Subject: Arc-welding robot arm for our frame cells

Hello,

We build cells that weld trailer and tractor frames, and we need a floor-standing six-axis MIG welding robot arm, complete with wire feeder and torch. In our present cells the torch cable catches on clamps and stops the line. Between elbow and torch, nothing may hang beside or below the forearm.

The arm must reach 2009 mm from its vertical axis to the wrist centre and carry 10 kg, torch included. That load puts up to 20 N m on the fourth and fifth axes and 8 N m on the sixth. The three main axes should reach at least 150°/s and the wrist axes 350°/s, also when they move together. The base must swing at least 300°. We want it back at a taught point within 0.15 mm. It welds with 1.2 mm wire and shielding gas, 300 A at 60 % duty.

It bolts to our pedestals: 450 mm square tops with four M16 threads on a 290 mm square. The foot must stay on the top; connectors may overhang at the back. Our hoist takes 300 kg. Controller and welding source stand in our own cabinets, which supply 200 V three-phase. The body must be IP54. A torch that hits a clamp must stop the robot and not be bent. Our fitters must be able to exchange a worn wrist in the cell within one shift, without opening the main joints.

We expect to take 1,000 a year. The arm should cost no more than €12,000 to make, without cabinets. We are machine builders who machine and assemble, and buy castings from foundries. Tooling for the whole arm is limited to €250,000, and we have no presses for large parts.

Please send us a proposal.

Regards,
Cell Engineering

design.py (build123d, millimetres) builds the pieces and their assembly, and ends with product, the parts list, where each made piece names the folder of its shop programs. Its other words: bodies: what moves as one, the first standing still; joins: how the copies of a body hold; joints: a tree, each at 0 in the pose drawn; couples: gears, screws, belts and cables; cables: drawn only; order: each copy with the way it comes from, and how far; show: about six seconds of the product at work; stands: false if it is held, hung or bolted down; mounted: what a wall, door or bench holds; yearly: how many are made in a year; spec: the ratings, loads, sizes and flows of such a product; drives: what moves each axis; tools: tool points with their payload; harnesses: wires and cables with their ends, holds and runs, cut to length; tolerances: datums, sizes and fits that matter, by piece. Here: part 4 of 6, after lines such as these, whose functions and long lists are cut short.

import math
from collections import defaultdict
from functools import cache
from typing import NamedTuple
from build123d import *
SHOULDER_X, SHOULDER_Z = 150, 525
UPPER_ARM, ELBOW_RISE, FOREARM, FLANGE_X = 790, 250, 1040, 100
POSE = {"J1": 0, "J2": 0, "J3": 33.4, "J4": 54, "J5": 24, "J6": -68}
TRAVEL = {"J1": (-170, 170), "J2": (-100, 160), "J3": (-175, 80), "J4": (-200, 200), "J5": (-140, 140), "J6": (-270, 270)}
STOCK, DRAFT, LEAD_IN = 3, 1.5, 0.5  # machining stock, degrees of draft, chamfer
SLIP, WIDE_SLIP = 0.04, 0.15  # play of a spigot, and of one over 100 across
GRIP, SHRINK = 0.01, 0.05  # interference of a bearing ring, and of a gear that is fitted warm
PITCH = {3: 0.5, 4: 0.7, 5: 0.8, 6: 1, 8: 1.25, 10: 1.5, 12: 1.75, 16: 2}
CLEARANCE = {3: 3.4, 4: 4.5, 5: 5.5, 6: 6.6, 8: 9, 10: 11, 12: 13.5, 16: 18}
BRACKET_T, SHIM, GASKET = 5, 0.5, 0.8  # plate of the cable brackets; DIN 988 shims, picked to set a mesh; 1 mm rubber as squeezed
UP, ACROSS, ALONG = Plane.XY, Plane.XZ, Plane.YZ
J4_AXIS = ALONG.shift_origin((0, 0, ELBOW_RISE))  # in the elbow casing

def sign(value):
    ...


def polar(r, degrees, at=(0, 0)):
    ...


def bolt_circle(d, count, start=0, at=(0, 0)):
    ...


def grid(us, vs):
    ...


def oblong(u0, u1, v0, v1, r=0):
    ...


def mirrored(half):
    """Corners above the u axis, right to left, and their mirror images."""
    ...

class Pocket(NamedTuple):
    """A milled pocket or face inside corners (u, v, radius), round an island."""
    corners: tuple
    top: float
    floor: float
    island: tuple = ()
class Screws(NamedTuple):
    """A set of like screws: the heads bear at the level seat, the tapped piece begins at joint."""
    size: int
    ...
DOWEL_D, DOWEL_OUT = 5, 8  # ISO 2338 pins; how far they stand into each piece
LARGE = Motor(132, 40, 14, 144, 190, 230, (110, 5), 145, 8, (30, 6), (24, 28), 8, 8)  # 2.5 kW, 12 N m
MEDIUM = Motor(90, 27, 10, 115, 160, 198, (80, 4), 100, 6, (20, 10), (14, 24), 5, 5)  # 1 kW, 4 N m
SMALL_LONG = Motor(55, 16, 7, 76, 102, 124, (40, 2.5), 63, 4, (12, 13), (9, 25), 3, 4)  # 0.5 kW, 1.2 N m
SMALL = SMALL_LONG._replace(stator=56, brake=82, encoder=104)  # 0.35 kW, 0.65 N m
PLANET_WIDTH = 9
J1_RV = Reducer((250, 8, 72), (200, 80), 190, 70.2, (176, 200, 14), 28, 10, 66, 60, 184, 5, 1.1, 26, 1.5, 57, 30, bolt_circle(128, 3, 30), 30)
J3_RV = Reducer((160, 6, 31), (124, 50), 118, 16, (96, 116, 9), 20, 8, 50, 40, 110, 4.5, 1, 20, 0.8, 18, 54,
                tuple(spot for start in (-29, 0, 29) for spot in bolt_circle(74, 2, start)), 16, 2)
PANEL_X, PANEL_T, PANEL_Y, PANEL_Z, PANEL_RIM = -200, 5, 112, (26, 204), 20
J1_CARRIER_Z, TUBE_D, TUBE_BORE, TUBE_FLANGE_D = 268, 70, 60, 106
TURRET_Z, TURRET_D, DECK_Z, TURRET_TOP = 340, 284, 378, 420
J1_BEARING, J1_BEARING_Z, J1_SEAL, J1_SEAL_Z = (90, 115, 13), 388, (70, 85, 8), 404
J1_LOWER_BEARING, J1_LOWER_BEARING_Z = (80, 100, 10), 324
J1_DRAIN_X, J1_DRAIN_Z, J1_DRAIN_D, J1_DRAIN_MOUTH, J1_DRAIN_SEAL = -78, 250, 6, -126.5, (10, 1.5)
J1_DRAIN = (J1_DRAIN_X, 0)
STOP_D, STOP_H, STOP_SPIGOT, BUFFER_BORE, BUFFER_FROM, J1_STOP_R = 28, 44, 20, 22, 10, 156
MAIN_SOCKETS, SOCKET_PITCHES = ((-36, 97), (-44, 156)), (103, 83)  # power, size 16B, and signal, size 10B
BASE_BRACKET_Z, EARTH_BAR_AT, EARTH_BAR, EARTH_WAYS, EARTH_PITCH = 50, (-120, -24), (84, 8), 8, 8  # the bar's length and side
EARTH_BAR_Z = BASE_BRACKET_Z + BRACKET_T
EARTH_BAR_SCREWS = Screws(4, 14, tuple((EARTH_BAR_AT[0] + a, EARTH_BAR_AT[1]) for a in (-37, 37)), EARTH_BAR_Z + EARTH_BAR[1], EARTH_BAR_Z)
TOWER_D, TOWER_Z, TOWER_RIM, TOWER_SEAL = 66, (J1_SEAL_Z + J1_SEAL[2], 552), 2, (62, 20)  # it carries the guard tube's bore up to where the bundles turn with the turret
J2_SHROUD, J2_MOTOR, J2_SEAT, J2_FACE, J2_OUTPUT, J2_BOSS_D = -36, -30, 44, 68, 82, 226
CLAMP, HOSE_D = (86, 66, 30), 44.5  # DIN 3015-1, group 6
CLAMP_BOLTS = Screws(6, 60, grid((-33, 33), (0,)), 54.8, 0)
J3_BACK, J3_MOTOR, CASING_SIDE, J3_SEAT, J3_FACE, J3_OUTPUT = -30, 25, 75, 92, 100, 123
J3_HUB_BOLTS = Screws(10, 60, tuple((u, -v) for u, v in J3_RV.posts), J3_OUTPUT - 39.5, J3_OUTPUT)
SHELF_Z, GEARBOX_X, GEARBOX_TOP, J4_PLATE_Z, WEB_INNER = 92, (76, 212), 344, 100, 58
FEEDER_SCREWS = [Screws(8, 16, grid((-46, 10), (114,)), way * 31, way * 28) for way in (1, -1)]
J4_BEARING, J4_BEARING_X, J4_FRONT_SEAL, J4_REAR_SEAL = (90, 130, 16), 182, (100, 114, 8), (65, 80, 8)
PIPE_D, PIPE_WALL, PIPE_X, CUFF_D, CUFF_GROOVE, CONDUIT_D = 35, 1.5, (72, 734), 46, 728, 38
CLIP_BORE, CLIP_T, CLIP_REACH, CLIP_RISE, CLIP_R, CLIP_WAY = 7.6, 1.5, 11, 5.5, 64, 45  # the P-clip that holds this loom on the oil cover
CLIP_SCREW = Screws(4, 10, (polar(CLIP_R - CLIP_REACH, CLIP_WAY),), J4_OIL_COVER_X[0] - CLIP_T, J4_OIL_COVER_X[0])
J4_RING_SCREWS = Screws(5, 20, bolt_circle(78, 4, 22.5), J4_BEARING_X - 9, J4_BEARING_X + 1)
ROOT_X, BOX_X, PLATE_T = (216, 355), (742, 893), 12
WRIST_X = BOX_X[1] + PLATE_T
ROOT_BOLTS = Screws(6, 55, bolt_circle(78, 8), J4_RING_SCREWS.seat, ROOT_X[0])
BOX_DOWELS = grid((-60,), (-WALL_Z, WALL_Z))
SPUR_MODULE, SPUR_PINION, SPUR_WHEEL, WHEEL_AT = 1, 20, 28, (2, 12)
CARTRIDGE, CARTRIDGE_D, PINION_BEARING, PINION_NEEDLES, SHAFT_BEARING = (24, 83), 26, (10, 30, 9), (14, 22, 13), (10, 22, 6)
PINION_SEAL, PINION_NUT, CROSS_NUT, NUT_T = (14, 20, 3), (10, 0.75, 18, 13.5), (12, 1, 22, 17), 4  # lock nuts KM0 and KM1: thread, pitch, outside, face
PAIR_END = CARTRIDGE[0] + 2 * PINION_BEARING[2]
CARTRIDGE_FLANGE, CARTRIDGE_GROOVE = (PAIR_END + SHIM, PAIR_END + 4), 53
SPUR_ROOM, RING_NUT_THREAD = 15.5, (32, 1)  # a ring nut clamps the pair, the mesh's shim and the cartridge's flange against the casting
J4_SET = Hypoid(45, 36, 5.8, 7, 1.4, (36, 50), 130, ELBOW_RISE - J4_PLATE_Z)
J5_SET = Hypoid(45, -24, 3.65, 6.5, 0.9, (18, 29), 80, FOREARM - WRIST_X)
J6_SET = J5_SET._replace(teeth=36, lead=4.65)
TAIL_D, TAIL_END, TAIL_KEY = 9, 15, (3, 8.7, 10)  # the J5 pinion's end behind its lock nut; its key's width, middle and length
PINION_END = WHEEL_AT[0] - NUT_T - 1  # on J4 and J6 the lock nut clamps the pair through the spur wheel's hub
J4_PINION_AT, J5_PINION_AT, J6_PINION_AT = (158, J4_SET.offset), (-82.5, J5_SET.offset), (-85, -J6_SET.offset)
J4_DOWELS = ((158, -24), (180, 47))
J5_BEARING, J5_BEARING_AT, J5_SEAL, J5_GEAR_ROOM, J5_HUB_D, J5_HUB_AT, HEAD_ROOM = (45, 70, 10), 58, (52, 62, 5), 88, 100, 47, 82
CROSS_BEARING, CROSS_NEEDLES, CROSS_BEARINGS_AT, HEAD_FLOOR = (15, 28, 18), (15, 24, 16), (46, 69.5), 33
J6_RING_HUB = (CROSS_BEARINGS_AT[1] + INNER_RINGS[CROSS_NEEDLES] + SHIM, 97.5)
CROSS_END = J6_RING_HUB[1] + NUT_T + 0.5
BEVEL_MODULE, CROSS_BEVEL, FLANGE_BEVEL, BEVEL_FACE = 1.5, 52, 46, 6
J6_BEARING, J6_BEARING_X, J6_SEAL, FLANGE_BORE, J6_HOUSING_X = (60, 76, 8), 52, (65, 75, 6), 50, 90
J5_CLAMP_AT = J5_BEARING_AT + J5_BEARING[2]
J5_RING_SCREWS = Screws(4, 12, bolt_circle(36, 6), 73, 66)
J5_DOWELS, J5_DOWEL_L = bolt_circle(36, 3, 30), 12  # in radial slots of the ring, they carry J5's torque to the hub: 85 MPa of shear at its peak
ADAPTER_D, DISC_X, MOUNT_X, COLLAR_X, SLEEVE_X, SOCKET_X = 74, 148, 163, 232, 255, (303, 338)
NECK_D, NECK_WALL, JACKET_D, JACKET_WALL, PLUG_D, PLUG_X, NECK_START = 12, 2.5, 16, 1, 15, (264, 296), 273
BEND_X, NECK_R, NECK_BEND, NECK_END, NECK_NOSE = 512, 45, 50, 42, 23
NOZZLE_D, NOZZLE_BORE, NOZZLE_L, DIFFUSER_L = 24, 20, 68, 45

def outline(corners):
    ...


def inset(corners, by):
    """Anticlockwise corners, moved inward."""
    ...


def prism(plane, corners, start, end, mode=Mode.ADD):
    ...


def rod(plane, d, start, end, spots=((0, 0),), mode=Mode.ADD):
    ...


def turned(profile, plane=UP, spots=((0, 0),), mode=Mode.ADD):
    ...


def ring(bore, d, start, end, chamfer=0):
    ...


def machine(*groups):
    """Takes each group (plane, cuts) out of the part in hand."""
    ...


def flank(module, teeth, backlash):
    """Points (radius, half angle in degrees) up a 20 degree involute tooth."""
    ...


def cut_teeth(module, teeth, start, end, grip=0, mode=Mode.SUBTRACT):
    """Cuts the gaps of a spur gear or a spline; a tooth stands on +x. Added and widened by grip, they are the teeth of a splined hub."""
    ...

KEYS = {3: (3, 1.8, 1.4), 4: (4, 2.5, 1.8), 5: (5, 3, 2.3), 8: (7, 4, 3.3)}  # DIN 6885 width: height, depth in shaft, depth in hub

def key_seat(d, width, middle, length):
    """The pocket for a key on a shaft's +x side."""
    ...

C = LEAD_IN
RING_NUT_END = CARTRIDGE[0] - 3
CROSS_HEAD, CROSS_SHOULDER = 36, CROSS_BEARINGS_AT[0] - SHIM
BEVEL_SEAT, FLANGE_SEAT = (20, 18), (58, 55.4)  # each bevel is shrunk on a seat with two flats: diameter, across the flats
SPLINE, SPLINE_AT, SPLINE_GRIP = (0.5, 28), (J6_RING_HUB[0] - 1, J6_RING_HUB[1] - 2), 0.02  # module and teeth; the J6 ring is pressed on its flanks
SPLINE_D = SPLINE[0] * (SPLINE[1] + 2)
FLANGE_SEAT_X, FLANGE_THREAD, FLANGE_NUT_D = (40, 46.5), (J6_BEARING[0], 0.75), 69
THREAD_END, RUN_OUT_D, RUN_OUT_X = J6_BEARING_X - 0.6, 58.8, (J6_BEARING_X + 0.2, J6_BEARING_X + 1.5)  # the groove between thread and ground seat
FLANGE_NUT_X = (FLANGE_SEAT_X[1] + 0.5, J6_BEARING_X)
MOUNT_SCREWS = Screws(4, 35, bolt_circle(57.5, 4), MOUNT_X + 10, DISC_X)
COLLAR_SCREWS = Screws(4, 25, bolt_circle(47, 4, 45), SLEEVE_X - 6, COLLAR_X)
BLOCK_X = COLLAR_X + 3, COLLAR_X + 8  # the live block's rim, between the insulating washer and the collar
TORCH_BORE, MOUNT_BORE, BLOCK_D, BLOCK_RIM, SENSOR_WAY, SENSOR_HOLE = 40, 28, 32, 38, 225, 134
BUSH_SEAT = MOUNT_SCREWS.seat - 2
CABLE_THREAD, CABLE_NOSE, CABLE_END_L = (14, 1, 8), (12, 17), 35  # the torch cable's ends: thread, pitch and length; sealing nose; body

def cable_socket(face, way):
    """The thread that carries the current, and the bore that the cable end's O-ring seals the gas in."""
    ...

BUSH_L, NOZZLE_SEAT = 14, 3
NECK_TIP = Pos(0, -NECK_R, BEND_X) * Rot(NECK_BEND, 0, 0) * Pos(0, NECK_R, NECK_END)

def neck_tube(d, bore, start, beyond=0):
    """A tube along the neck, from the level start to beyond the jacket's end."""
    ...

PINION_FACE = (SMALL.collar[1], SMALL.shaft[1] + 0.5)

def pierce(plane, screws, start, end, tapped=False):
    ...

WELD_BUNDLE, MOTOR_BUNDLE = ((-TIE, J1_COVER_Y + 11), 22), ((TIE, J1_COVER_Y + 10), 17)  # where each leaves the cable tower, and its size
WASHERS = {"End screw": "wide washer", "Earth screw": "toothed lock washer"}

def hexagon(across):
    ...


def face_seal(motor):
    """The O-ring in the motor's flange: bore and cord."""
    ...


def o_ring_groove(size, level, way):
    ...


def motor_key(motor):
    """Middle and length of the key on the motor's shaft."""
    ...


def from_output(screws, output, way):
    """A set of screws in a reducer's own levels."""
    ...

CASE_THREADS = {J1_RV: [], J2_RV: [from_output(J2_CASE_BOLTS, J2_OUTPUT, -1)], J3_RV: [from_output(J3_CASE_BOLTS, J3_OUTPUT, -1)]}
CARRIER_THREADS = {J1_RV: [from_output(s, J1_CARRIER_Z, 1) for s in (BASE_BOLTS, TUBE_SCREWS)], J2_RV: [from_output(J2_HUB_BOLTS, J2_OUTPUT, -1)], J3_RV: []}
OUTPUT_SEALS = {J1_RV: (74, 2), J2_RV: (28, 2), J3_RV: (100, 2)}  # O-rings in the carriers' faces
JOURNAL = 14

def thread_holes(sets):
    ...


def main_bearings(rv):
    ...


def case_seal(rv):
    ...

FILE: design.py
def make_reducer_carrier(rv):
    with BuildPart() as carrier:
        turned(((rv.bore, 0), (rv.output_d - WIDE_SLIP, 0, LEAD_IN), (rv.output_d - WIDE_SLIP, rv.case[1] - 0.3), (rv.bearing[0], rv.case[1] - 0.3),
                (rv.bearing[0], rv.flange), (rv.bore, rv.flange)))
        rod(UP, rv.post_d, rv.flange, rv.back, rv.posts)
        turned(ring(rv.bore, rv.bearing[0], rv.back, rv.length))
        rod(UP, JOURNAL + 0.06, rv.flange - 8, rv.length, rv.cranks, Mode.SUBTRACT)
        thread_holes(CARRIER_THREADS[rv])
        o_ring_groove(OUTPUT_SEALS[rv], 0, -1)
        if rv is J1_RV:
            rod(UP, J1_LOWER_BEARING[1], J1_LOWER_BEARING_Z - J1_CARRIER_Z, rv.length, mode=Mode.SUBTRACT)
            rod(UP, J1_LOWER_BEARING[1] - 6, rv.back, rv.length, mode=Mode.SUBTRACT)
            rod(UP, J1_DRAIN_D, 0, rv.flange, (J1_DRAIN,), Mode.SUBTRACT)
            prism(UP, oblong(-rv.bearing[0] / 2, 0, -4, 4), rv.flange - 4, rv.flange, Mode.SUBTRACT)  # the grease way under the discs
        if rv is J3_RV:
            machine((UP, from_output(J3_HUB_BOLTS, J3_OUTPUT, -1).sunk(rv.length)))
    return carrier.part


@cache
def make_crankshaft(rv):
    """Two opposed cams and the first stage's spur gear."""
    with BuildPart() as crank:
        rod(UP, rv.module * (rv.planet + 2), rv.length + 1, rv.length + 1 + PLANET_WIDTH)
        cut_teeth(rv.module, rv.planet, rv.length + 1, rv.length + 1 + PLANET_WIDTH)
        rod(UP, JOURNAL, rv.flange - 7.8, rv.length + 1)
        for way, level in zip((1, -1), rv.discs):
            rod(UP, rv.cam_d, level - rv.disc / 2 - 0.2, level + rv.disc / 2 + 0.2, ((way * rv.throw, 0),))
    return crank.part


@cache
def make_cycloid_disc(rv):
    points = []
    for k in range(8 * (rv.pins - 1)):
        angle = 360 * k / (8 * (rv.pins - 1))
        pin, throw = Vector(*polar(rv.pin_circle / 2, angle)), Vector(*polar(rv.throw, rv.pins * angle))
        points.append(pin - throw - (pin - throw * rv.pins).normalized() * (rv.pin_d / 2 + 0.12))
    with BuildPart() as disc:
        extrude(Pos(0, 0, -rv.disc / 2) * Face(Wire([Edge.make_three_point_arc(points[k - 2], points[k - 1], points[k]) for k in range(1, len(points), 2)])),
                rv.disc, (0, 0, 1))
        for d, spots in ((rv.bore + 6, ((0, 0),)), (rv.cam_d + 0.06, rv.cranks), *((rv.post_d + 2 * rv.throw + 1, (post,)) for post in rv.posts)):
            rod(UP, d, -rv.disc, rv.disc, spots, Mode.SUBTRACT)
    return disc.part


def thread_width(pair, depth):
    """Half the width of the pinion's thread, or of a tooth, at a depth under the pitch line."""
    return pair.lead * 0.22 + depth * math.tan(math.radians(25))


def make_hypoid_pinion(pair):
    """At the middle of the mesh the crest of the thread lies on +x, toward the ring."""
    # The pair's tapered, spiral teeth are drawn as a straight worm on a face gear
    tip, root, hand = pair.pinion_r + pair.addendum, pair.pinion_r - 1.25 * pair.addendum, -sign(pair.offset)
    crest, foot = (360 * thread_width(pair, pair.pinion_r - r) / pair.lead for r in (tip, root))
    side = [polar(tip + (root - tip) * f, crest + (foot - crest) * f) for f in (0, 0.5, 1)]
    other = [(u, -v) for u, v in side]
    section = Face(Wire([Edge.make_three_point_arc(*arc) for arc in ((other[0], (tip, 0), side[0]), side, (side[2], (-root, 0), other[2]), other[::-1])]))
    turns = math.ceil(((pair.mesh[1] - pair.mesh[0]) / 2 + 1.5) / pair.lead)
    start = pair.reach - sum(pair.mesh) / 2 - turns * pair.lead
    shank, rim = PINION_NEEDLES[0], pair.reach - math.sqrt(pair.d ** 2 / 4 - (abs(pair.offset) - 4) ** 2)
    tail = (((0, WHEEL_AT[0] + 0.5), (TAIL_D - 0.02, WHEEL_AT[0] + 0.5, 1), (TAIL_D - 0.02, TAIL_END), (10, TAIL_END)) if pair is J5_SET else
            ((0, PINION_END), (10, PINION_END, LEAD_IN)))
    with BuildPart() as pinion:
        # The shank tapers under the ring's rim to the thread's root, with no neck
        turned((*tail, (10, PAIR_END), (shank, PAIR_END, 0.3), (shank, rim - 4), (2 * root + 0.1, rim), (2 * root + 0.1, start), (0, start)))
        machine(key_seat(TAIL_D, *TAIL_KEY) if pair is J5_SET else key_seat(10, 3, 10.5, 12))
        turn = Solid.extrude_linear_with_rotation(section, (0, 0, 0), (0, 0, pair.lead), 360 * hand)
        add([Pos(0, 0, start + k * pair.lead) * turn for k in range(2 * turns)], clean=False)
    return pinion.part


def flats(seat, start, end):
    """Fills a shrunk bore in to the shaft's two flats."""
    d, across = seat
    half = math.sqrt(d * d - across * across) / 2 + 0.5
    for way in (1, -1):
        prism(UP, oblong(way * (across - SHRINK) / 2, way * (d / 2 + 0.3), -half, half), start, end)


def make_hypoid_ring(pair, profile, cuts=(), splined=None):
    """The pitch plane is z = 0; the pinion comes from -x, at y = offset."""
    travel, depth = -sign(pair.offset) * pair.teeth * pair.lead / 360, 1.25 * pair.addendum
    low, high = thread_width(pair, depth), thread_width(pair, -pair.addendum)
    sections = [Rot(0, 0, -(x + sum(pair.mesh) / 2 - pair.lead / 2) / travel)
                * (ACROSS.offset(-pair.offset) * outline(((x - low, -depth, 0), (x + low, -depth, 0), (x + high, pair.addendum, 0), (x - high, pair.addendum, 0))))
                for x in (-pair.mesh[0], -sum(pair.mesh) / 2, -pair.mesh[1])]
    tooth = Solid.make_loft([section.outer_wire() for section in sections])
    with BuildPart() as gear:
        turned(profile)
        machine(*cuts)
        if splined:
            cut_teeth(*SPLINE, *splined, SPLINE_GRIP, Mode.ADD)
            rod(UP, SPLINE_D - 2.8 * SPLINE[0], *splined, mode=Mode.SUBTRACT)
        add([Rot(0, 0, 360 * k / pair.teeth) * tooth for k in range(pair.teeth)], clean=False)
    return gear.part


J4_PITCH_PLANE, J5_PITCH_PLANE, J6_PITCH_PLANE = J4_PINION_AT[0] + J4_SET.pinion_r, -J5_PINION_AT[0] - J5_SET.pinion_r, J6_SET.pinion_r - J6_PINION_AT[0]


def make_j4_ring():
    root, seat, back, joint = -1.25 * J4_SET.addendum, *(J4_PITCH_PLANE - x for x in (J4_RING_SCREWS.seat, J4_BEARING_X - SHIM, J4_RING_SCREWS.joint - 0.3))
    bore = J4_REAR_SEAL[0] + SLIP
    return make_hypoid_ring(J4_SET, ((bore, joint), (89, joint), (89, back), (102, back), (102, back + 2), (J4_SET.d, back + 8), (J4_SET.d, root), (96, root),
                                     (92, seat), (bore, seat)),
                            [(UP, [screws.clear(seat, joint) for screws in (ROOT_BOLTS, J4_RING_SCREWS._replace(spots=[spot[::-1] for spot in J4_RING_SCREWS.spots]))])])


def radial_slot(spot, start, end):
    """It fits a dowel across, and leaves the centring to the spigot."""
    way, r = math.degrees(math.atan2(spot[1], spot[0])), DOWEL_D / 2
    corners = oblong(-r - 0.3, r + 0.3, -r - GRIP, r + GRIP, r - 0.1)
    return Pocket(tuple((*polar(v, way + 90, polar(u, way, spot)), edge) for u, v, edge in corners), start, end)


def make_j5_ring():
    root, seat, back, joint = -1.25 * J5_SET.addendum, *(s - J5_PITCH_PLANE for s in (J5_RING_SCREWS.seat, J5_CLAMP_AT + SHIM,
                                                                                      J5_RING_SCREWS.joint + 0.3))
    bore, boss = CROSS_NEEDLES[1], CROSS_BEARINGS_AT[1] + CROSS_NEEDLES[2] - J5_PITCH_PLANE
    return make_hypoid_ring(J5_SET, ((bore, joint), (44.96, joint, 0.3), (44.96, back), (52, back), (52, back + 2.5), (J5_SET.d, back + 2.5), (J5_SET.d, root),
                                     (56, root), (52, seat), (28.6, seat), (28.6, boss), (bore, boss)),
                            [(UP, [J5_RING_SCREWS.clear(seat, joint), *(radial_slot(spot, joint, seat) for spot in J5_DOWELS)])])


def make_j6_ring():
    root, hub, seat = -1.25 * J6_SET.addendum, *(J6_PITCH_PLANE - s for s in J6_RING_HUB)
    bore = SPLINE_D + 0.3
    return make_hypoid_ring(J6_SET, ((bore, seat), (J6_SET.d, seat, 1), (J6_SET.d, root), (28, root), (24, hub), (bore, hub)), splined=(seat, hub))


def make_bevel(teeth, mate, hub, flatted):
    """A straight bevel gear whose cone has its apex at the origin; a tooth stands on +x."""
    heel = Vector(teeth, 0, mate) * BEVEL_MODULE / 2
    out, toe = Vector(mate, 0, -teeth).normalized(), 1 - BEVEL_FACE / heel.length
    virtual = teeth * math.hypot(teeth, mate) / mate
    side = [polar(r, a, (-BEVEL_MODULE * virtual / 2, 0)) for r, a in flank(BEVEL_MODULE, virtual, 0.1)]
    corners = [heel + out * (u - 0.2 * (k in (0, 5))) + Vector(0, v, 0) for k, (u, v) in enumerate(mirrored(side))]
    tooth = Solid.make_loft([Wire.make_polygon([p * f for p in corners]) for f in (0.998, toe + 0.002)], ruled=True)
    root, rim = heel - out * 1.25 * BEVEL_MODULE, heel - out * 3 * BEVEL_MODULE
    with BuildPart() as gear:
        turned(((2 * root.X * toe - 1, root.Z * toe + 0.4), (2 * root.X * toe, root.Z * toe), (2 * root.X, root.Z), (2 * rim.X, rim.Z), *hub))
        flats(*flatted)
        add([Rot(0, 0, 360 * k / teeth) * tooth for k in range(teeth)], clean=False)
    return gear.part


def make_cross_bevel():
    end, bore = CROSS_SHOULDER, BEVEL_SEAT[0] - SHRINK
    return make_bevel(CROSS_BEVEL, FLANGE_BEVEL, ((66, 42), (30, 42), (30, end - 1), (26, end), (bore, end), (bore, CROSS_HEAD), (65.4, CROSS_HEAD)),
                      (BEVEL_SEAT, CROSS_HEAD, end))


def make_flange_bevel():
    (start, end), bore = FLANGE_SEAT_X, FLANGE_SEAT[0] - SHRINK
    return make_bevel(FLANGE_BEVEL, CROSS_BEVEL, ((69, 42.5), (69, end - 0.2), (bore, end - 0.2), (bore, start), (55.2, start), (55.2, 37)),
                      (FLANGE_SEAT, start, end - 0.2))


@cache
def make_clamp_half():
    width, height, depth = CLAMP
    with BuildPart() as half:
        prism(UP, oblong(-width / 2, width / 2, -depth / 2, depth / 2, 4), -height / 2, -0.3)
        rod(ACROSS, HOSE_D, -depth, depth, mode=Mode.SUBTRACT)
        rod(UP, CLEARANCE[6], -height, 0, CLAMP_BOLTS.spots, Mode.SUBTRACT)
        rod(UP, 11.5, -height, height / 2 - CLAMP_BOLTS.seat, CLAMP_BOLTS.spots, Mode.SUBTRACT)
    return half.part


def make_bulkhead(thread, body_d, length, bore=0, mouth=0):
    """A socket or fitting with a threaded neck for a lock nut; its shoulder is z = 0."""
    with BuildPart() as fitting:
        turned(((bore, -12), (thread, -12, 0.5), (thread, 0), (body_d + 4, 0), (body_d + 4, 6, 1), (body_d, 6), (body_d, length, 1.5),
                *(((mouth, length), (mouth, 4), (bore, 4)) if mouth else ((bore, length),))))
    return fitting.part


@cache
def make_bearing_nut(size):
    bore, _, d, face = size
    with BuildPart() as nut:
        turned(((bore, -NUT_T), (d, -NUT_T), (d, -1.3), (face, 0), (bore, 0)))
        for k in range(4):
            prism(UP.rotated((0, 0, 90 * k)), oblong(d / 2 - 2, d / 2 + 1, -1.5, 1.5), -NUT_T, 0, Mode.SUBTRACT)
    return nut.part


def make_lock_nut(thread):
    with BuildPart() as nut:
        prism(UP, hexagon(thread + 6 + thread // 12), -5, 0)
        rod(UP, thread, -5, 0, mode=Mode.SUBTRACT)
    return nut.part


def make_main_socket(pitch):
    """A heavy-duty housing with its insert; pitch is that of its screws."""
    half = pitch / 2
    with BuildPart() as socket:
        prism(UP, oblong(-half - 5, half + 5, -21.5, 21.5, 4), -4, 0)
        prism(UP, oblong(5 - half, half - 5, -21.5, 21.5, 4), -28, -4)
        prism(UP, oblong(9.5 - half, half - 9.5, -17, 17, 3), 0, 10)
        prism(UP, oblong(8.5 - half, half - 8.5, -18, 18, 2), -28, -18, Mode.SUBTRACT)
        if pitch == SOCKET_PITCHES[0]:
            rod(UP, 6, -18, -8, grid((-28, -18, -8), (-10, 0, 10)), Mode.SUBTRACT)
            rod(UP, 3, -18, -8, grid(range(4, 30, 5), range(-9, 10, 6)), Mode.SUBTRACT)
        else:
            rod(UP, 3, -18, -8, grid(range(-24, 25, 8) if pitch == SOCKET_PITCHES[1] else range(-12, 13, 8), range(-10, 11, 4)), Mode.SUBTRACT)
        for way in (1, -1):  # the earth contact's two blades, which make first and break last
            prism(UP, oblong(way * (half - 13), way * (half - 11.5), -4, 4), -25, -18)
        rod(UP, CLEARANCE[4], -4, 0, grid((-half, half), (-16, 16)), Mode.SUBTRACT)
    return socket.part


def make_earth_bar():
    (x, y), (length, side) = EARTH_BAR_AT, EARTH_BAR
    ways = [x + EARTH_PITCH * (k - (EARTH_WAYS - 1) / 2) for k in range(EARTH_WAYS)]
    with BuildPart() as bar:
        prism(UP, oblong(x - length / 2, x + length / 2, y - side / 2, y + side / 2), EARTH_BAR_Z, EARTH_BAR_Z + side)
        rod(UP, 6, EARTH_BAR_Z + side, EARTH_BAR_Z + side + 4, grid(ways, (y,)))
        rod(ACROSS, 4.5, -y - side / 2, -y + side / 2, grid(ways, (EARTH_BAR_Z + side / 2,)), Mode.SUBTRACT)
        pierce(UP, EARTH_BAR_SCREWS, EARTH_BAR_Z, EARTH_BAR_Z + side)
    return bar.part


def make_cable_seal():
    """Its two halves close round the bundles, which are filled with butyl mastic where they pass; its ribs are squeezed flat in the tower's bore."""
    d, length = TOWER_SEAL
    with BuildPart() as seal:
        turned(ring(0, d + 0.4, TOWER_Z[1] - length, TOWER_Z[1] + 2, 1))
        for z in range(TOWER_Z[1] - length + 2, TOWER_Z[1] - 4, 6):
            turned(((d - 2, z), (d + 2, z + 2), (d + 2, z + 4), (d - 2, z + 4)))
        for spot, bundle in (WELD_BUNDLE, MOTOR_BUNDLE):
            rod(UP, bundle, TOWER_Z[1] - length, TOWER_Z[1] + 2, (spot,), Mode.SUBTRACT)
    return seal.part


def make_cable_clip():
    """Its foot lies on z = 0 with the screw at the origin; the bundle runs along y."""
    with BuildPart() as clip:
        prism(UP, oblong(-CLIP_REACH, 5, -6, 6), 0, CLIP_T)
        rod(ACROSS, CLIP_BORE + 2 * CLIP_T, -6, 6, ((-CLIP_REACH, CLIP_RISE),))
        rod(ACROSS, CLIP_BORE, -6, 6, ((-CLIP_REACH, CLIP_RISE),), Mode.SUBTRACT)
        rod(UP, CLEARANCE[CLIP_SCREW.size], 0, CLIP_T, mode=Mode.SUBTRACT)
    return clip.part


def make_battery_box():
    with BuildPart() as box:
        prism(UP, oblong(-41, 41, -31, 31, 5), -4, 0)
        prism(UP, oblong(-30, 30, -30, 30, 8), -62, -4)
        fillet(box.edges().group_by(Axis.Z)[0], 3)
        rod(UP, 14, 0, 8)
        rod(UP, CLEARANCE[4], -4, 0, grid((-36, 36), (0,)), Mode.SUBTRACT)
    return box.part

WIRE_D, ROLL_D, ROLL_GAP, ROLL_X, ROLL_TEETH, FEED_TEETH, FEED_GEARS = 1.2, 40, 0.2, (-85, -37), 40, 20, (-6.8, -2.8)  # gears of module 1
FEED_ROLLS = grid(ROLL_X, (ELBOW_RISE - (ROLL_D + ROLL_GAP) / 2, ELBOW_RISE + (ROLL_D + ROLL_GAP) / 2))
ROCKER_X = sum(ROLL_X) / 2
FEED_PINION = (ROCKER_X, FEED_ROLLS[0][1] - math.sqrt((ROLL_TEETH + FEED_TEETH) ** 2 / 4 - (ROCKER_X - ROLL_X[0]) ** 2))
FEEDER_STUD, STUD_FACE, FEEDER_INLET, FEEDER_OUTLET, GAS_NIPPLE = (36, 197), 36, -192, 62, (44, 28)
UNION_D, BOOT_D, BOOT_X, BOOT_CHANNEL = 20, 30, (FEEDER_OUTLET - 5, FEEDER_OUTLET + CABLE_END_L + 8), polar(12.5, 75)
FEEDER_ENDS, FEEDER_TOP, DRIVE_TOP, DRIVE_BACK, KNOB_X, PIVOT_X = (-142, 38), 310, 304, 50, -122, 26
VALVE_IN, VALVE_OUT, CONTROL_SOCKET, CRASH_SOCKET, PORT_H = (-14, 288), (-14, 268), (18, 284), (16, 32), 8
LEVER_Z, LEVER_SIDES, SPRING_L, SPRING_FREE = (FEEDER_TOP + 1, FEEDER_TOP + 11), (-6, 8), 17, 23
FEEDER_PLATE_SCREWS = Screws(5, 35, ((-128, 274), (-128, 230), (18, 230), (22, 284)), 12, -12)


def make_feeder_drive():
    with BuildPart() as drive:
        prism(ACROSS, ((-135, 150, 8), (-60, 150, 4), (-60, 106, 3), (24, 106, 3), (24, 140, 4), (56, 140, 8), (56, 208, 4), (-135, 208, 8)), -28, 28)
        prism(ACROSS, oblong(-136, FEEDER_ENDS[1], 160, DRIVE_TOP, 8), -DRIVE_BACK, -12)
        rod(ACROSS, 5, -25, -12, FEEDER_PLATE_SCREWS.spots, Mode.SUBTRACT)
        rod(ACROSS, 72, -135, -DRIVE_BACK, ((-60, 225),))
        rod(ACROSS, 14, -DRIVE_BACK - PORT_H, -DRIVE_BACK, (VALVE_IN, VALVE_OUT))
        rod(ACROSS, 19, -DRIVE_BACK - PORT_H, -DRIVE_BACK, (CONTROL_SOCKET,))
        rod(UP, 8, DRIVE_TOP, DRIVE_TOP + PORT_H, (CRASH_SOCKET,))
        rod(ACROSS, 20, 28, STUD_FACE, (FEEDER_STUD,))
        rod(ACROSS, 10, STUD_FACE, 14, (FEEDER_STUD,), Mode.SUBTRACT)
        rod(ACROSS, 8, -28, 28, FEEDER_SCREWS[0].spots, Mode.SUBTRACT)
        turned(((0, -34.2), (14.4, -34.2), (14.4, -29.8), (10.06, -29.8), (10.06, -12), (25, -12), (25, -2), (0, -2)), ACROSS, (FEED_PINION,), Mode.SUBTRACT)
    return drive.part


def make_feeder_pinion():
    with BuildPart() as pinion:
        turned(((0, -34), (14, -34), (14, -30), (10, -30), (10, FEED_GEARS[0]), *ring(0, FEED_TEETH + 2, *FEED_GEARS)[1:]))
        cut_teeth(1, FEED_TEETH, *FEED_GEARS)
    return pinion.part


def lever_pin(x, foot):
    """An ear behind the pressure lever, with a headed pin through it."""
    prism(ACROSS, oblong(x - 7, x + 7, foot, LEVER_Z[1], 3), -11.8, LEVER_SIDES[0] - 1)
    turned(((0, LEVER_SIDES[0] - 1), (8, LEVER_SIDES[0] - 1), (8, LEVER_SIDES[0]), (5, LEVER_SIDES[0]), (5, LEVER_SIDES[1] + 0.1), (8, LEVER_SIDES[1] + 0.1),
            (8, LEVER_SIDES[1] + 1.5, C), (0, LEVER_SIDES[1] + 1.5)), ACROSS, ((x, sum(LEVER_Z) / 2),))


def roll_axles(spots):
    turned(((0, -7), (8, -7), (8, 18.1), (13, 18.1), (13, 22, C), (5, 22), (5, 19), (0, 19)), ACROSS, spots)


ROCKER = oblong(ROLL_X[0] - 10, ROLL_X[1] + 10, FEED_ROLLS[1][1] - 10, FEED_ROLLS[1][1] + 14, 6)


def make_feeder_plate():
    with BuildPart() as plate:
        prism(ACROSS, ((-142, 222, 10), (-112, 208, 4), (38, 208, 4), (38, FEEDER_TOP, 4), (-132, FEEDER_TOP, 4), (-142, 275, 10)), -12, 10)
        rod(ACROSS, ROLL_D + 5, -7, 10, FEED_ROLLS[::2], Mode.SUBTRACT)
        rod(ACROSS, ROLL_D + 5, -7, 10, FEED_ROLLS[1::2], Mode.SUBTRACT)
        rod(ACROSS, 25, -12, -2, (FEED_PINION,), Mode.SUBTRACT)
        prism(ACROSS, inset(ROCKER, -1.5), -12, -6.9, Mode.SUBTRACT)
        prism(ACROSS, oblong(ROCKER_X - 7.3, ROCKER_X + 7.3, ELBOW_RISE + 30, FEEDER_TOP), -12, -6.9, Mode.SUBTRACT)
        prism(ACROSS, oblong(-118, 0, ELBOW_RISE - 7.5, ELBOW_RISE + 7.5, 5), 10, 17)  # wire guide
        rod(ACROSS, 17, 10, 19, (*FEEDER_PLATE_SCREWS.spots, (-106, 299), (-6, 222)))
        machine((ACROSS, FEEDER_PLATE_SCREWS.sunk(19)))
        roll_axles(FEED_ROLLS[::2])
        lever_pin(PIVOT_X, FEEDER_TOP - 6)
        rod(UP, 5, FEEDER_TOP - 16, FEEDER_TOP, ((KNOB_X, -1),), Mode.SUBTRACT)
        rod(J4_AXIS, 2, *FEEDER_ENDS, mode=Mode.SUBTRACT)
        for end in FEEDER_ENDS:
            rod(J4_AXIS, 12, end - 14, end + 14, mode=Mode.SUBTRACT)
        rod(ACROSS, 13, 17, 32, ((-108, ELBOW_RISE), (-12, ELBOW_RISE)))  # thumb screws
    return plate.part


def make_feeder_rocker():
    """It hangs from the pressure lever, and shares the spring's force between the two upper rolls."""
    with BuildPart() as rocker:
        prism(ACROSS, ROCKER, -11.8, -7)
        lever_pin(ROCKER_X, FEED_ROLLS[1][1])
        roll_axles(FEED_ROLLS[1::2])
    return rocker.part


@cache
def make_feed_roll(grooved=True):
    """The wire lies in a lower roll's V groove, and the plain upper roll presses it in."""
    depth, d = WIRE_D / math.sqrt(2) - ROLL_GAP / 2, ROLL_D if grooved else ROLL_D + ROLL_GAP - WIRE_D
    groove = ((d, -depth), (d - 2 * depth, 0), (d, depth)) if grooved else ()
    with BuildPart() as roll:
        turned(((8.06, FEED_GEARS[0]), (ROLL_TEETH + 2, FEED_GEARS[0]), (ROLL_TEETH + 2, FEED_GEARS[1]), (34, FEED_GEARS[1]), (34, -2.3), (d, -2.3), *groove,
                (d, 8, 1), (24, 8), (22, 22, 2), (14, 22), (14, 18), (8.06, 18)))
        cut_teeth(1, ROLL_TEETH, *FEED_GEARS)
    return roll.part


def make_pressure_roll():
    return make_feed_roll(grooved=False)


def make_feeder_lever():
    with BuildPart() as lever:
        prism(ACROSS, oblong(-132, 50, *LEVER_Z, 2), *LEVER_SIDES)
        rod(ACROSS, 5.04, *LEVER_SIDES, grid((ROCKER_X, PIVOT_X), (sum(LEVER_Z) / 2,)), Mode.SUBTRACT)
        rod(UP, 6.5, *LEVER_Z, ((KNOB_X, -1),), Mode.SUBTRACT)
    return lever.part


def make_feeder_knob():
    """The spring lies in its skirt; the lever's top is z = 0."""
    with BuildPart() as knob:
        turned(((0, -22), (5, -22), (5, SPRING_L), (14, SPRING_L), (14, 4), (25, 4, 2), (25, 24, 3), (0, 24)))
        rod(UP, 5, 4, 24, bolt_circle(27, 8), Mode.SUBTRACT)
    return knob.part


def make_wire_inlet():
    with BuildPart() as inlet:
        turned(((4, FEEDER_INLET), (15, FEEDER_INLET, 2), (15, -168), (20, -168, 2), (20, FEEDER_ENDS[0]), (12, FEEDER_ENDS[0]), (12, FEEDER_ENDS[0] + 10),
                (4, FEEDER_ENDS[0] + 10)))
        prism(UP, hexagon(17), -186, -176)
        rod(UP, 4, FEEDER_INLET, FEEDER_ENDS[0], mode=Mode.SUBTRACT)
    return inlet.part


def make_wire_outlet():
    """The torch's connection: current from the feed plate, wire through its middle, and gas from the nipple at its side."""
    at, out = GAS_NIPPLE
    with BuildPart() as outlet:
        turned(((1.5, FEEDER_ENDS[1] - 10), (12, FEEDER_ENDS[1] - 10), (12, FEEDER_ENDS[1]), (UNION_D, FEEDER_ENDS[1]),
                (UNION_D, FEEDER_OUTLET, C), (8, FEEDER_OUTLET), (8, at - 3), (1.5, at - 3)))
        rod(ALONG, 11, 8, out, ((0, at),))
        rod(ALONG, 4, 0, out, ((0, at),), Mode.SUBTRACT)
        machine(cable_socket(FEEDER_OUTLET, -1))
    return outlet.part


@cache
def make_cable_end():
    """Its shoulder is z = 0; strands, gas hose and liner are crimped into the barrel behind the hexagon."""
    (d, _, length), (nose, tip) = CABLE_THREAD, CABLE_NOSE
    with BuildPart() as fitting:
        turned(((0, -CABLE_END_L), (UNION_D, -CABLE_END_L, C), (UNION_D, -9, 1), (16, -9), (16, 0), (d, 0), (d, length, C), (nose - SLIP, length), (nose - SLIP, tip - 4.2),
                (nose - 2.4, tip - 4.2), (nose - 2.4, tip - 2), (nose - SLIP, tip - 2), (nose - SLIP, tip, C), (0, tip)))
        prism(UP, hexagon(17), -8, 0)
        rod(UP, 6.5, -CABLE_END_L, tip, mode=Mode.SUBTRACT)
    return fitting.part


def make_union_boot():
    """It covers the live union, shuts the pipe's mouth, and holds the switch's lead in a slit channel; pushed into the pipe, it frees the hexagon."""
    with BuildPart() as boot:
        turned(ring(UNION_D - 0.4, BOOT_D, *BOOT_X, LEAD_IN))
        rod(UP, 3.4, *BOOT_X, (BOOT_CHANNEL,), Mode.SUBTRACT)
    return boot.part


SENSOR_SOCKET, SENSOR_COLLAR = (MOUNT_X + 34, 30), 42  # the switch's M5 socket: level and radius; the collar that guards its plug


def make_neck_liner():
    """Its nipple is trapped between the neck's plug and the power block; the gas passes the nipple's two flats."""
    spiral = neck_tube(3.8, 1.6, BLOCK_X[0] + 2, DIFFUSER_L - 7.5)
    with BuildPart() as liner:
        add(spiral)
        with BuildSketch(UP.offset(PLUG_X[0])) as nipple:
            Circle(4.8)
            Rectangle(12, 4.2, mode=Mode.INTERSECT)
            Circle(1.2, mode=Mode.SUBTRACT)
        extrude(nipple.sketch, -1.2)
    return liner.part


def make_torch_mount():
    with BuildPart() as mount:
        turned(((TORCH_BORE, MOUNT_X), (72, MOUNT_X, 1), (72, COLLAR_X - 16), (64, COLLAR_X), (MOUNT_BORE, COLLAR_X), (MOUNT_BORE, COLLAR_X - 14),
                (TORCH_BORE, COLLAR_X - 20)))
        rod(ALONG.rotated((0, 0, SENSOR_WAY)), 16, SENSOR_SOCKET[1], SENSOR_COLLAR, ((0, SENSOR_SOCKET[0]),))
        rod(ALONG.rotated((0, 0, SENSOR_WAY)), 12, SENSOR_SOCKET[1], SENSOR_COLLAR, ((0, SENSOR_SOCKET[0]),), Mode.SUBTRACT)
        rod(UP, 10, BUSH_SEAT, COLLAR_X, MOUNT_SCREWS.spots, Mode.SUBTRACT)
        rod(UP, 6.6, MOUNT_X, BUSH_SEAT, MOUNT_SCREWS.spots, Mode.SUBTRACT)
        thread_holes([COLLAR_SCREWS])
    return mount.part


def make_v_ring():
    """It is stretched over the J4 pipe, and its lip is pressed back by the rear cover, at z = 0."""
    with BuildPart() as seal:
        turned(((PIPE_D - 1, 6), (PIPE_D - 1, 2), (PIPE_D + 7, -0.5), (PIPE_D + 8, 0.3), (PIPE_D + 2.5, 2.6), (PIPE_D + 8, 2.6), (PIPE_D + 6, 6)))
    return seal.part


# ================================================================ the pieces
YELLOW, BLACK, RED = "#e3cb12 paint", "black paint", "#c0202a plastic"
IRON, ALLOY, PLATE, GEAR_STEEL = "cast iron", "aluminium A356", "aluminium 6061-T6", "case-hardening steel 16MnCr5"
PIECES, PLACES, BODIES, JOINS = {}, defaultdict(list), defaultdict(list, base=[]), []

for material, finish, names in (
        (IRON, "#3d4043 paint", ["Base"]),
        (IRON, YELLOW, ["Turret", "Upper arm"]),
        (ALLOY, YELLOW, ["Elbow casing", "J4 motor cover", "Forearm root", "Forearm", "Bulge cover", "Motor box", "Motor box cover", "Side arm", "Wrist cover",
                         "Wrist head"]),
        ("PA6-GF30", "black plastic", ["Cable tower"]),
        (IRON, "blackened steel", ["Guard tube"]),
        (PLATE, YELLOW, ["Wrist plate", "J4 retainer"]),
        (PLATE, "aluminium", ["J4 motor plate", "J4 oil cover", "J4 pipe", "Conduit cuff"]),
        (PLATE, BLACK, ["Torch adapter"]),
        (GEAR_STEEL, "steel", ["J1 centre gear", "J1 pinion", "J2 input gear", "J3 input gear", "Motor pinion", "Spur wheel"]),
        ("alloy steel 42CrMo4", "steel", ["J4 spindle", "J5 hub", "J5 drive shaft", "Cross shaft"]),
        ("steel C45", "steel", ["Pinion cartridge", "Cartridge nut", "J5 retainer", "J5 coupling", "Cross spacer", "Flange nut"]),
        ("steel C45", "blackened steel", ["Clamp post", "J6 housing"]),
        ("alloy steel 42CrMo4", "blackened steel", ["Stop post", "J2 stop post", "Flange"]),
        ("steel DC01", YELLOW, ["Cable guard"]),
        ("mild steel S235", YELLOW, ["J1 cable cover", "Outrigger"]),
        ("mild steel S235", BLACK, ["Connector panel", "Base bracket", "Clamp plate", "J4 rear cover", "Hose bracket", "Feeder bracket"]),
        ("aluminium 5052-H32", YELLOW, ["Conduit hood"]),
        ("rubber NBR", "black rubber", ["Bulge gasket", "Motor box gasket", "Wrist gasket", "Panel gasket", "J4 rear gasket"]),
        ("phenolic laminate", "#9a9c8c plastic", ["Insulating disc", "Torch collar"]),
        ("acetal (POM)", "black plastic", ["Torch sleeve"]),
        ("phenolic laminate", "#8a6a30 plastic", ["Insulating bush", "Insulating washer"]),
        ("brass C360", "brass", ["Power block", "Gas diffuser", "Gas nozzle", "Neck plug"]),
        ("brass C360", "nickel", ["Neck ferrule"]),
        ("copper", "copper", ["Torch neck"]),
        ("stainless steel 304", "blackened steel", ["Neck jacket"])):
    for name in names:
        PIECES[name] = {"folder": name.lower().replace(" ", "_"), "material": material, "finish": finish}


def thread(d, pitch, start, end, male=False):
    return {"male": male, "d": d, "pitch": pitch, "from": list(start), "to": list(end)}


def threads_for(sets):
    return [thread(s.size, PITCH[s.size], (*spot, s.joint), (*spot, s.joint - s.way * s.thread)) for s in sets for spot in s.spots]


def bought(name, what, finish=None, grams=None, material="steel", threads=None):
    PIECES[name] = {key: value for key, value in {"bought": what, "finish": finish, "material": grams and material, "grams": grams,
                                                  "threads": threads}.items() if value}
    return name


PIECES["Gas diffuser"]["threads"] = [thread(NECK_D, 1, (0, 0, BUSH_L), (0, 0, NECK_NOSE + 1.5))]
PIECES["Gas nozzle"]["threads"] = [thread(NOZZLE_BORE, 1.5, (0, 0, NOZZLE_SEAT), (0, 0, NOZZLE_SEAT + BUSH_L))]
PIECES["Torch neck"]["threads"] = [thread(NECK_D, 1, *((NECK_TIP * Pos(0, 0, z)).position for z in (NECK_NOSE, BUSH_L - 2)), True)]
PIECES["Power block"]["threads"] = [thread(*CABLE_THREAD[:2], (0, 0, BLOCK_X[0]), (0, 0, BLOCK_X[0] + CABLE_THREAD[2] + 2))]
PIECES["Flange"]["threads"] = [thread(*FLANGE_THREAD, (0, 0, FLANGE_SEAT_X[1]), (0, 0, THREAD_END), True)]
PIECES["Flange nut"]["threads"] = [thread(*FLANGE_THREAD, *((0, 0, z) for z in FLANGE_NUT_X))]
PIECES["Cross shaft"]["threads"] = [thread(*CROSS_NUT[:2], (0, 0, CROSS_END), (0, 0, J6_RING_HUB[1] - 0.5), True)]
PIECES["Cartridge nut"]["threads"] = [thread(*RING_NUT_THREAD, (0, 0, SPUR_ROOM), (0, 0, RING_NUT_END), True)]
NUT_DEPTHS = SPUR_ROOM, CARTRIDGE[0] - 1.5 * RING_NUT_THREAD[1]
PIECES["Elbow casing"]["threads"] = [thread(*RING_NUT_THREAD, *((*J4_PINION_AT, J4_PLATE_Z + z) for z in NUT_DEPTHS))]
PIECES["Side arm"]["threads"] = [thread(*RING_NUT_THREAD, *((WRIST_X + x, *spot) for x in NUT_DEPTHS)) for spot in (J5_PINION_AT, J6_PINION_AT)]


def close_dowels(places):
    return {"features": [{"at": list(place), "size": "H7", "position": 0.024} for place in places]}


# Dowel holes are held close, so that any two pieces go together
TOLERANCES = {**{name: close_dowels((x, *spot) for x in places for spot in BOX_DOWELS) for name, *places in (
                  ("Forearm", BOX_X[0] - 3), ("Motor box", BOX_X[0] + 3, BOX_X[1] - 3), ("Wrist plate", BOX_X[1] + 3), ("Side arm", WRIST_X + 3))},
              **{name: close_dowels((*spot, J4_PLATE_Z + z) for spot in J4_DOWELS) for name, z in (("Elbow casing", 3), ("J4 motor plate", -3))}}

TURRET = Rot(0, 0, POSE["J1"])
ARM = TURRET * Pos(SHOULDER_X, 0, SHOULDER_Z) * Rot(0, POSE["J2"], 0)
ELBOW = ARM * Pos(0, 0, UPPER_ARM) * Rot(0, POSE["J3"], 0)
FORE = ELBOW * Pos(0, 0, ELBOW_RISE) * Rot(POSE["J4"], 0, 0)
HEAD = FORE * Pos(FOREARM, 0, 0) * Rot(0, POSE["J5"], 0)
TOOL = HEAD * Rot(POSE["J6"], 0, 0) * ALONG.location
FLOOR, SIDEWAYS, FORWARD, FLIP = Location(), ACROSS.location, ALONG.location, Rot(180, 0, 0)
ABOVE, BELOW, AHEAD, BEHIND, FAR, NEAR = (0, 0, 1), (0, 0, -1), (1, 0, 0), (-1, 0, 0), (0, 1, 0), (0, -1, 0)


def point(frame, *at):
    return [round(c, 3) for c in (frame * Pos(*at)).position] if at else point(frame, 0, 0, 0)


def direction(frame, way=ABOVE):
    return [round(c, 6) for c in (frame * Pos(*way)).position - frame.position]


def level(frame, z, spot=(0, 0), turn=0):
    return frame * Pos(*spot, z) * Rot(0, 0, turn)


def copy(piece, body, place):
    PLACES[piece].append(place)
    BODIES[body].append(f"{piece}-{len(PLACES[piece])}")
    return BODIES[body][-1]


def step(names, frame, way=ABOVE, travel=80):
    return [{"put": names, "from": direction(frame, way), "travel": travel}]


def fit(piece, body, place, way=ABOVE, travel=80, pressed_into=None):
    name = copy(piece, body, place)
    if pressed_into:
        JOINS.append([name, pressed_into, "press"])
    return step([name], place, way, travel)


def group(name, steps, frame, way=ABOVE, travel=150):
    return [{"group": name, "steps": steps}, *step(["@" + name], frame, way, travel)]


def by_way_of(steps, frame, *moves):
    """The last step's pieces leave their place by these moves."""
    return [*steps[:-1], {"put": steps[-1]["put"], "path": [direction(frame, move) for move in moves]}]


def screw_piece(kind, size, length):
    # Cap screws are class 12.9, tightened to torque; every screw in a gear, a shaft or the wrist gets thread locker
    name = f"{kind} M{size}x{length}"
    if kind in WASHERS:
        return bought(name, f"socket screw M{size}x{length} with captive {WASHERS[kind]}", "blackened steel", 3,
                      threads=[thread(size, PITCH[size], (0, 0, 0), (0, 0, -length), True)])
    standard = {"Screw": "ISO4762", "Button screw": "ISO7380", "Countersunk screw": "ISO10642", "Set screw": "ISO4026"}[kind]
    return bought(name, f"{standard} M{size}x{length}", "blackened steel")


def screw(screws, body, frame):
    piece = screw_piece(screws.kind, screws.size, screws.length)
    names = [copy(piece, body, level(frame, screws.seat, spot) * (FLOOR if screws.way > 0 else FLIP)) for spot in screws.spots]
    return step(names, frame, (0, 0, screws.way), screws.length + 2)


def set_screw(size, length, shaft_d, z, body, frame):
    return fit(screw_piece("Set screw", size, length), body, frame * Pos(-shaft_d / 2 - length, 0, z) * Rot(0, -90, 0), travel=30)


def key(width, middle, length, shaft_d, body, frame):
    piece = bought(f"Key {width}x{length}", f"parallel key DIN 6885 A {width}x{KEYS[width][0]}x{length}", "steel",
                   round(0.0073 * width * KEYS[width][0] * length, 1))
    return fit(piece, body, frame * Pos(shaft_d / 2 - KEYS[width][1], 0, middle), (1, 0, 0), 15)


def o_ring(size, body, place, travel=60):
    return fit(bought("O-ring %gx%g" % size, "ORING %gx%g" % size), body, level(place, -0.4 * size[1]), travel=travel)


def groove_ring(size, body, place):
    """An O-ring that is stretched into a groove whose middle is place."""
    return [{"put": o_ring(size, body, level(place, 0.4 * size[1]))[0]["put"], "in_place": "opened"}]


def dowels(length, spots, body, frame, start, pressed_into, way=ABOVE):
    pins = [copy(bought(f"Dowel {DOWEL_D}x{length}", f"ISO2338 {DOWEL_D}x{length}"), body, level(frame, start, spot)) for spot in spots]
    JOINS.extend([pin, pressed_into, "press"] for pin in pins)
    return step(pins, frame, way, length + 2)


def stop_post(stop, body, frame, buffered=True, piece="Stop post"):
    place = level(frame, stop.face, stop.at) * (FLOOR if stop.way > 0 else FLIP)
    steps = fit(piece, body, place)
    if buffered:
        steps += fit(bought("Stop buffer", f"rubber tube {BUFFER_BORE - 1} x {STOP_D}, NBR 90 Shore A", "black rubber", 10, "rubber NBR"), body, place,
                     pressed_into=steps[0]["put"][0])
    return [*steps, *screw(stop.screw, body, frame)]


def cable_end(body, place, travel=30):
    """It comes crimped on its cable, and is screwed in along place's z."""
    piece = bought("Torch cable end", "crimped end of a coaxial torch cable, 350 A, with swivel thread M14x1", "brass", 85, "brass",
                   [thread(*CABLE_THREAD[:2], (0, 0, 0), (0, 0, CABLE_THREAD[2]), True)])
    return group(f"cable end {len(PLACES[piece]) + 1}", [*fit(piece, body, place), *groove_ring((9, 1.5), body, level(place, CABLE_NOSE[1] - 3.1))], place, BELOW, travel)


def shim(bore, d, body, place, travel=80):
    return fit(bought(f"Shim {bore}x{d}", f"shim ring DIN 988 {bore}x{d}x{SHIM}", "steel", round(0.0062 * (d * d - bore * bore) * SHIM, 1)), body, place,
               travel=travel)


def lip_seal(size, body, place, housing, way=ABOVE):
    return fit(bought("Lip seal %dx%dx%d" % size, "slim radial shaft seal %dx%dx%d NBR" % size, "black rubber",
                      round(0.0012 * (size[1] ** 2 - size[0] ** 2) * size[2], 1), "rubber NBR"), body, place, way, 100, housing)


def plug(body, place):
    return fit(bought("Lubricant plug", "screw plug DIN 906 M10x1", "blackened steel", 3, threads=[thread(10, 1, (0, 0, 0), (0, 0, -8), True)]), body, place,
               travel=40)


def sight_glass(body, place):
    return fit(bought("Sight glass", "oil sight glass M16x1.5", "#2a2016 plastic", 8, "brass", [thread(16, 1.5, (0, 0, 0), (0, 0, -6), True)]), body, place,
               travel=20)


BEARINGS = {J1_BEARING: "ball bearing 6818 C3", PINION_BEARING: "angular-contact ball bearing 7200 B, for pairing",
            SHAFT_BEARING: "flanged ball bearing F6900-2RS", CROSS_NEEDLES: "needle roller bearing HK1816 with inner ring, C0 17 kN",
            CROSS_BEARING: "combined needle roller and angular-contact ball bearing NKIB5902, C0 13.6 kN radial and 2.9 kN axial both ways",
            J4_BEARING: "crossed-roller bearing", J5_BEARING: "crossed-roller bearing", J6_BEARING: "crossed-roller bearing"}


def bearing_rings(size, fixed, turning, place, what):
    grams = 0.0046 * (size[1] ** 2 - size[0] ** 2) * size[2]
    return [copy(bought("Bearing %dx%dx%d " % size + part, what, "steel", round(grams * share)), body, place)
            for part, body, share in (("outer", fixed, 0.7), ("inner", turning, 0.3))]


def bearing(size, fixed, turning, place, housing, shaft, way=ABOVE, travel=100):
    rings = bearing_rings(size, fixed, turning, place, BEARINGS[size] + ", %d x %d x %d" % size)
    JOINS.extend([name, seat, "press"] for name, seat in zip(rings, (housing, shaft)) if seat)
    return step(rings, place, way, travel)


# ================================================================ joints and gearing
LINKS = ["base", "turret", "upper arm", "elbow", "forearm", "head", "flange"]
JOINTS = [{"name": name, "type": "hinge", "on": on, "moves": moves, "at": point(frame), "axis": direction(frame, axis),
           "range": [round(end - POSE[name], 1) for end in TRAVEL[name]]}
          for name, on, moves, (frame, axis) in zip(POSE, LINKS, LINKS[1:], (
              (level(TURRET, TURRET_Z - 30), ABOVE), (ARM * Pos(0, -J2_SEAT, 0), (0, 1, 0)), (ELBOW * Pos(0, -J3_SEAT, 0), (0, 1, 0)),
              (FORE * Pos(J4_BEARING_X, 0, 0), (1, 0, 0)), (HEAD * Pos(0, -J5_BEARING_AT, 0), (0, 1, 0)), (level(TOOL, J6_BEARING_X), ABOVE)))]
COUPLES = []


def shaft(name, on, frame, drive, ratio, between, **more):
    """A body that spins about its frame's z, geared to the joint drive."""
    JOINTS.append({"name": name, "type": "hinge", "on": on, "moves": name, "at": point(frame), "axis": direction(frame)})
    COUPLES.append({"follows": name, "drive": drive, "ratio": ratio, "between": between, **more})


def meshed(teeth, turn, way, mate):
    """The turn of a gear with mate teeth that lies toward way from a gear that is turned by turn."""
    return way + 180 - (180 - teeth * (way - turn)) / mate


MOTORS = {LARGE: ("Large motor", "AC servo motor 2.5 kW 200 V, 12 N m, 4000 rpm", 14000),
          MEDIUM: ("J3 motor", "AC servo motor 1 kW 200 V, 4 N m, 5000 rpm", 5400),
          SMALL_LONG: ("J4 motor", "AC servo motor 0.5 kW 200 V, 1.2 N m, 6000 rpm", 1700),
          SMALL: ("Wrist motor", "AC servo motor 0.35 kW 200 V, 0.65 N m, 6000 rpm", 1300),
          "J5": ("J5 motor", "AC servo motor 0.5 kW 200 V, 1.2 N m, 6000 rpm, sockets as on the wrist motor", 1700)}
MOTOR_AT, MOTOR_COPIES = {}, {}


def servo(axis, motor, body, place, turn, pinion, bolt):
    """The steps that fit key, pinion and O-ring to a motor, whose rotor is turned by turn."""
    name, what, grams = MOTORS.get(axis, MOTORS[motor])
    rotor, spin = axis + " rotor", level(place, 0, turn=turn)
    tapped = [thread(motor.end_screw, PITCH[motor.end_screw], (0, 0, motor.shaft[1]), (0, 0, motor.shaft[1] - 3 * motor.end_screw))]
    parts = [copy(bought(f"{name} {part}", what + ", with shaft seal, spring-applied brake and absolute encoder", finish, round(grams * share),
                         threads=tapped if part == "rotor" else None), *((rotor, spin) if part == "rotor" else (body, place)))
             for part, finish, share in (("stator", BLACK, 0.56), ("rotor", "steel", 0.24), ("brake", BLACK, 0.16), ("encoder", RED, 0.04))]
    MOTOR_AT[axis], MOTOR_COPIES[axis] = (motor, place), parts
    return [*step(parts, place), *o_ring(face_seal(motor), body, place), *key(motor.key, *motor_key(motor), motor.shaft[0], rotor, spin),
            *fit(pinion, rotor, spin), *screw(bolt, rotor, spin)]


def reducer(axis, rv, torque, grams, place, case_body, carrier_body, sense):
    """sense: how the carrier turns in the case, about place's z, as the axis goes forward."""
    what = f"two-stage cycloidal reducer {rv.ratio:.4g}:1, {torque} N m, with main bearings and seal"
    turn = -sense * POSE[axis] * rv.pins  # of the crankshafts
    parts = [copy(bought(f"{axis} reducer case", what, "blackened steel", round(0.38 * grams), threads=threads_for(CASE_THREADS[rv])), case_body,
                  level(place, 0, turn=turn / rv.pins)),
             copy(bought(f"{axis} reducer carrier", what, "blackened steel", round(0.34 * grams), threads=threads_for(CARRIER_THREADS[rv])), carrier_body,
                  place)]
    for z in main_bearings(rv):
        parts += bearing_rings(rv.bearing, case_body, carrier_body, level(place, z), what)
    cranks = [copy(bought(f"{axis} crankshaft", what, "steel", round(0.3 * rv.cam_d ** 2)), f"{axis} crank {k}", level(place, 0, spot, turn))
              for k, spot in enumerate(rv.cranks, 1)]
    discs = [copy(bought(f"{axis} cycloid disc", what, "steel", round(0.06 * grams)), f"{axis} disc {k}",
                  level(place, z, polar(way * rv.throw, turn)) * Rot(0, 90 - 90 * way, 0))
             for k, way, z in zip((1, 2), (1, -1), rv.discs)]
    # The discs orbit without turning; the cranks' needle bearings and the reducer's own lip seal aren't drawn
    shaft(f"{axis} crank 1", carrier_body, level(place, rv.back, rv.cranks[0]), axis, -sense * rv.pins,
          [discs[0], parts[0]] if sense < 0 else [cranks[0], parts[1]], unit=True)
    for k, way, z in zip((1, 2), (1, -1), rv.discs):
        shaft(f"{axis} disc {k}", f"{axis} crank 1", level(place, z, polar(way * rv.throw, turn, rv.cranks[0])), f"{axis} crank 1", -1,
              [discs[k - 1], cranks[0]], unit=True)
    for k, spot in enumerate(rv.cranks[1:], 2):
        shaft(f"{axis} crank {k}", carrier_body, level(place, rv.back, spot), f"{axis} disc 1", -1, [cranks[k - 1], discs[0]], unit=True)
    parts += cranks + discs
    if rv is J1_RV:  # the centre gear's lower bearing, a 6816 under the spur gears, is listed as part of the reducer
        parts += bearing_rings(J1_LOWER_BEARING, carrier_body, "J1 centre", level(FLOOR, J1_LOWER_BEARING_Z), what)
        JOINS.append([parts[-1], "J1 centre gear-1", "glue"])  # the gear slides into it, with retaining compound
    return [*step(parts, place), *o_ring(case_seal(rv), case_body, level(place, rv.case[2])), *o_ring(OUTPUT_SEALS[rv], carrier_body, place * FLIP)]


def hypoid(axis, pair, part, grams):
    ends = (CARTRIDGE[0] + 1.5, TAIL_END) if pair is J5_SET else (WHEEL_AT[0] + 1.5, PINION_END)
    tapped = [thread(*PINION_NUT[:2], *((0, 0, z) for z in ends), True)] if part == "pinion" else []
    return bought(f"{axis} hypoid {part}", f"lapped high-ratio hypoid reducer set {pair.teeth}:1, ring {pair.d}", "steel", grams, threads=tapped)


def pinion_frame(pair, ring_frame, ring_turn):
    return ring_frame * Pos(-pair.reach, pair.offset, pair.pinion_r) * Rot(0, 90, 0) * Rot(0, 0, -pair.teeth * ring_turn)


def turn_in(frame, other):
    """How far other's x is turned from frame's, about their common z."""
    x = direction(frame.inverse() * other, (1, 0, 0))
    return math.degrees(math.atan2(x[1], x[0]))


PINION_SCREW = Screws(4, 10, ((0, 0),), PINION_FACE[1], SMALL.shaft[1], "End screw")


def bearing_nut(size, body, place):
    """It is tightened along place's z, with thread locker."""
    d, pitch = size[:2]
    nut = bought(f"Bearing nut M{d}", f"lock nut KM{(d - 10) // 2}, M{d}x{pitch}", "steel", d - 5, threads=[thread(d, pitch, (0, 0, 0), (0, 0, -NUT_T))])
    return fit(nut, body, place, BELOW, 40)


def cartridge(axis, pair, body, place):
    """A hypoid pinion in its three bearings, sealed between the oil bath and the greased spur stage; it is screwed into mesh, and the ring nut clamps it."""
    spins, piece, sleeve = axis + " pinion", hypoid(axis, pair, "pinion", 80), f"Pinion cartridge-{len(PLACES['Pinion cartridge']) + 1}"
    needles = CARTRIDGE[1] - PINION_NEEDLES[2]
    steps = [*fit("Pinion cartridge", body, place), *groove_ring((22, 2), body, level(place, CARTRIDGE_GROOVE + 1.5)),
             *lip_seal(PINION_SEAL, body, level(place, needles - 5), sleeve),
             *fit(bought("Needle bearing", "needle roller bearing RNA4900, %d x %d x %d" % PINION_NEEDLES, "steel", 16), body, level(place, needles),
                  pressed_into=sleeve),
             *fit(piece, spins, place, travel=100), *shim(22, 30, body, level(place, CARTRIDGE_FLANGE[0]) * FLIP),
             *(s for k in (1, 0) for s in bearing(PINION_BEARING, body, spins, level(place, CARTRIDGE[0] + k * PINION_BEARING[2]), None, piece + "-1", BELOW))]
    if pair is J5_SET:
        steps += [*bearing_nut(PINION_NUT, spins, level(place, CARTRIDGE[0])), *key(*TAIL_KEY, TAIL_D, spins, place),
                  *fit("J5 coupling", spins, place, BELOW), *set_screw(4, 4, TAIL_D - 0.02, TAIL_KEY[1], spins, place)]
    else:
        steps += key(3, 10.5, 12, 10, spins, place)
    meshing = pair.lead * math.ceil(28 / pair.lead)
    built, put = by_way_of(group(axis + " cartridge", steps, place), place, (0, 0, -meshing), (0, 0, meshing - 130))
    return [built, {**put, "lead": -sign(pair.offset) * pair.lead, "at": point(place)}, *fit("Cartridge nut", body, place, BELOW, 40)]


def spur_wheel(body, place):
    return [*fit("Spur wheel", body, place, BELOW), *bearing_nut(PINION_NUT, body, level(place, WHEEL_AT[0]))]

def small_servo(axis, motor, body, plate, at, way, wheel, sockets_turn):
    """A wrist motor on a plate whose inner face is plate's z = 0, in mesh with the wheel that lies against way."""
    place = level(plate, -PLATE_T, at, sockets_turn)
    return group(axis + " motor", servo(axis, motor, body, place, meshed(SPUR_WHEEL, turn_in(plate, wheel), way, SPUR_PINION) - sockets_turn, "Motor pinion",
                                        PINION_SCREW), place, BELOW, 50)


def hose_clamp(body, place):
    half = bought("Hose clamp half", "half of a DIN 3015-1 group 6 clamp, bore 44.5", "black plastic", 45, "PP")
    middle = level(place, CLAMP[1] / 2)
    return [*fit(half, body, middle), *fit(half, body, middle * FLIP, BELOW), *screw(CLAMP_BOLTS, body, place)]


def bulkhead(name, what, finish, grams, size, body, place, wall=PANEL_T):
    """A socket or fitting in a wall, with its lock nut."""
    piece = bought(name, what, finish, grams, "brass" if finish in ("brass", "nickel") else "PA6", [thread(size, 1.5, (0, 0, 0), (0, 0, -12), True)])
    nut = bought(f"Lock nut M{size}", f"lock nut M{size}x1.5", "nickel", round(size ** 2 / 60 + 3), "brass", [thread(size, 1.5, (0, 0, 0), (0, 0, -5))])
    return [*fit(piece, body, place, travel=30), *fit(nut, body, level(place, -wall), BELOW, 15)]
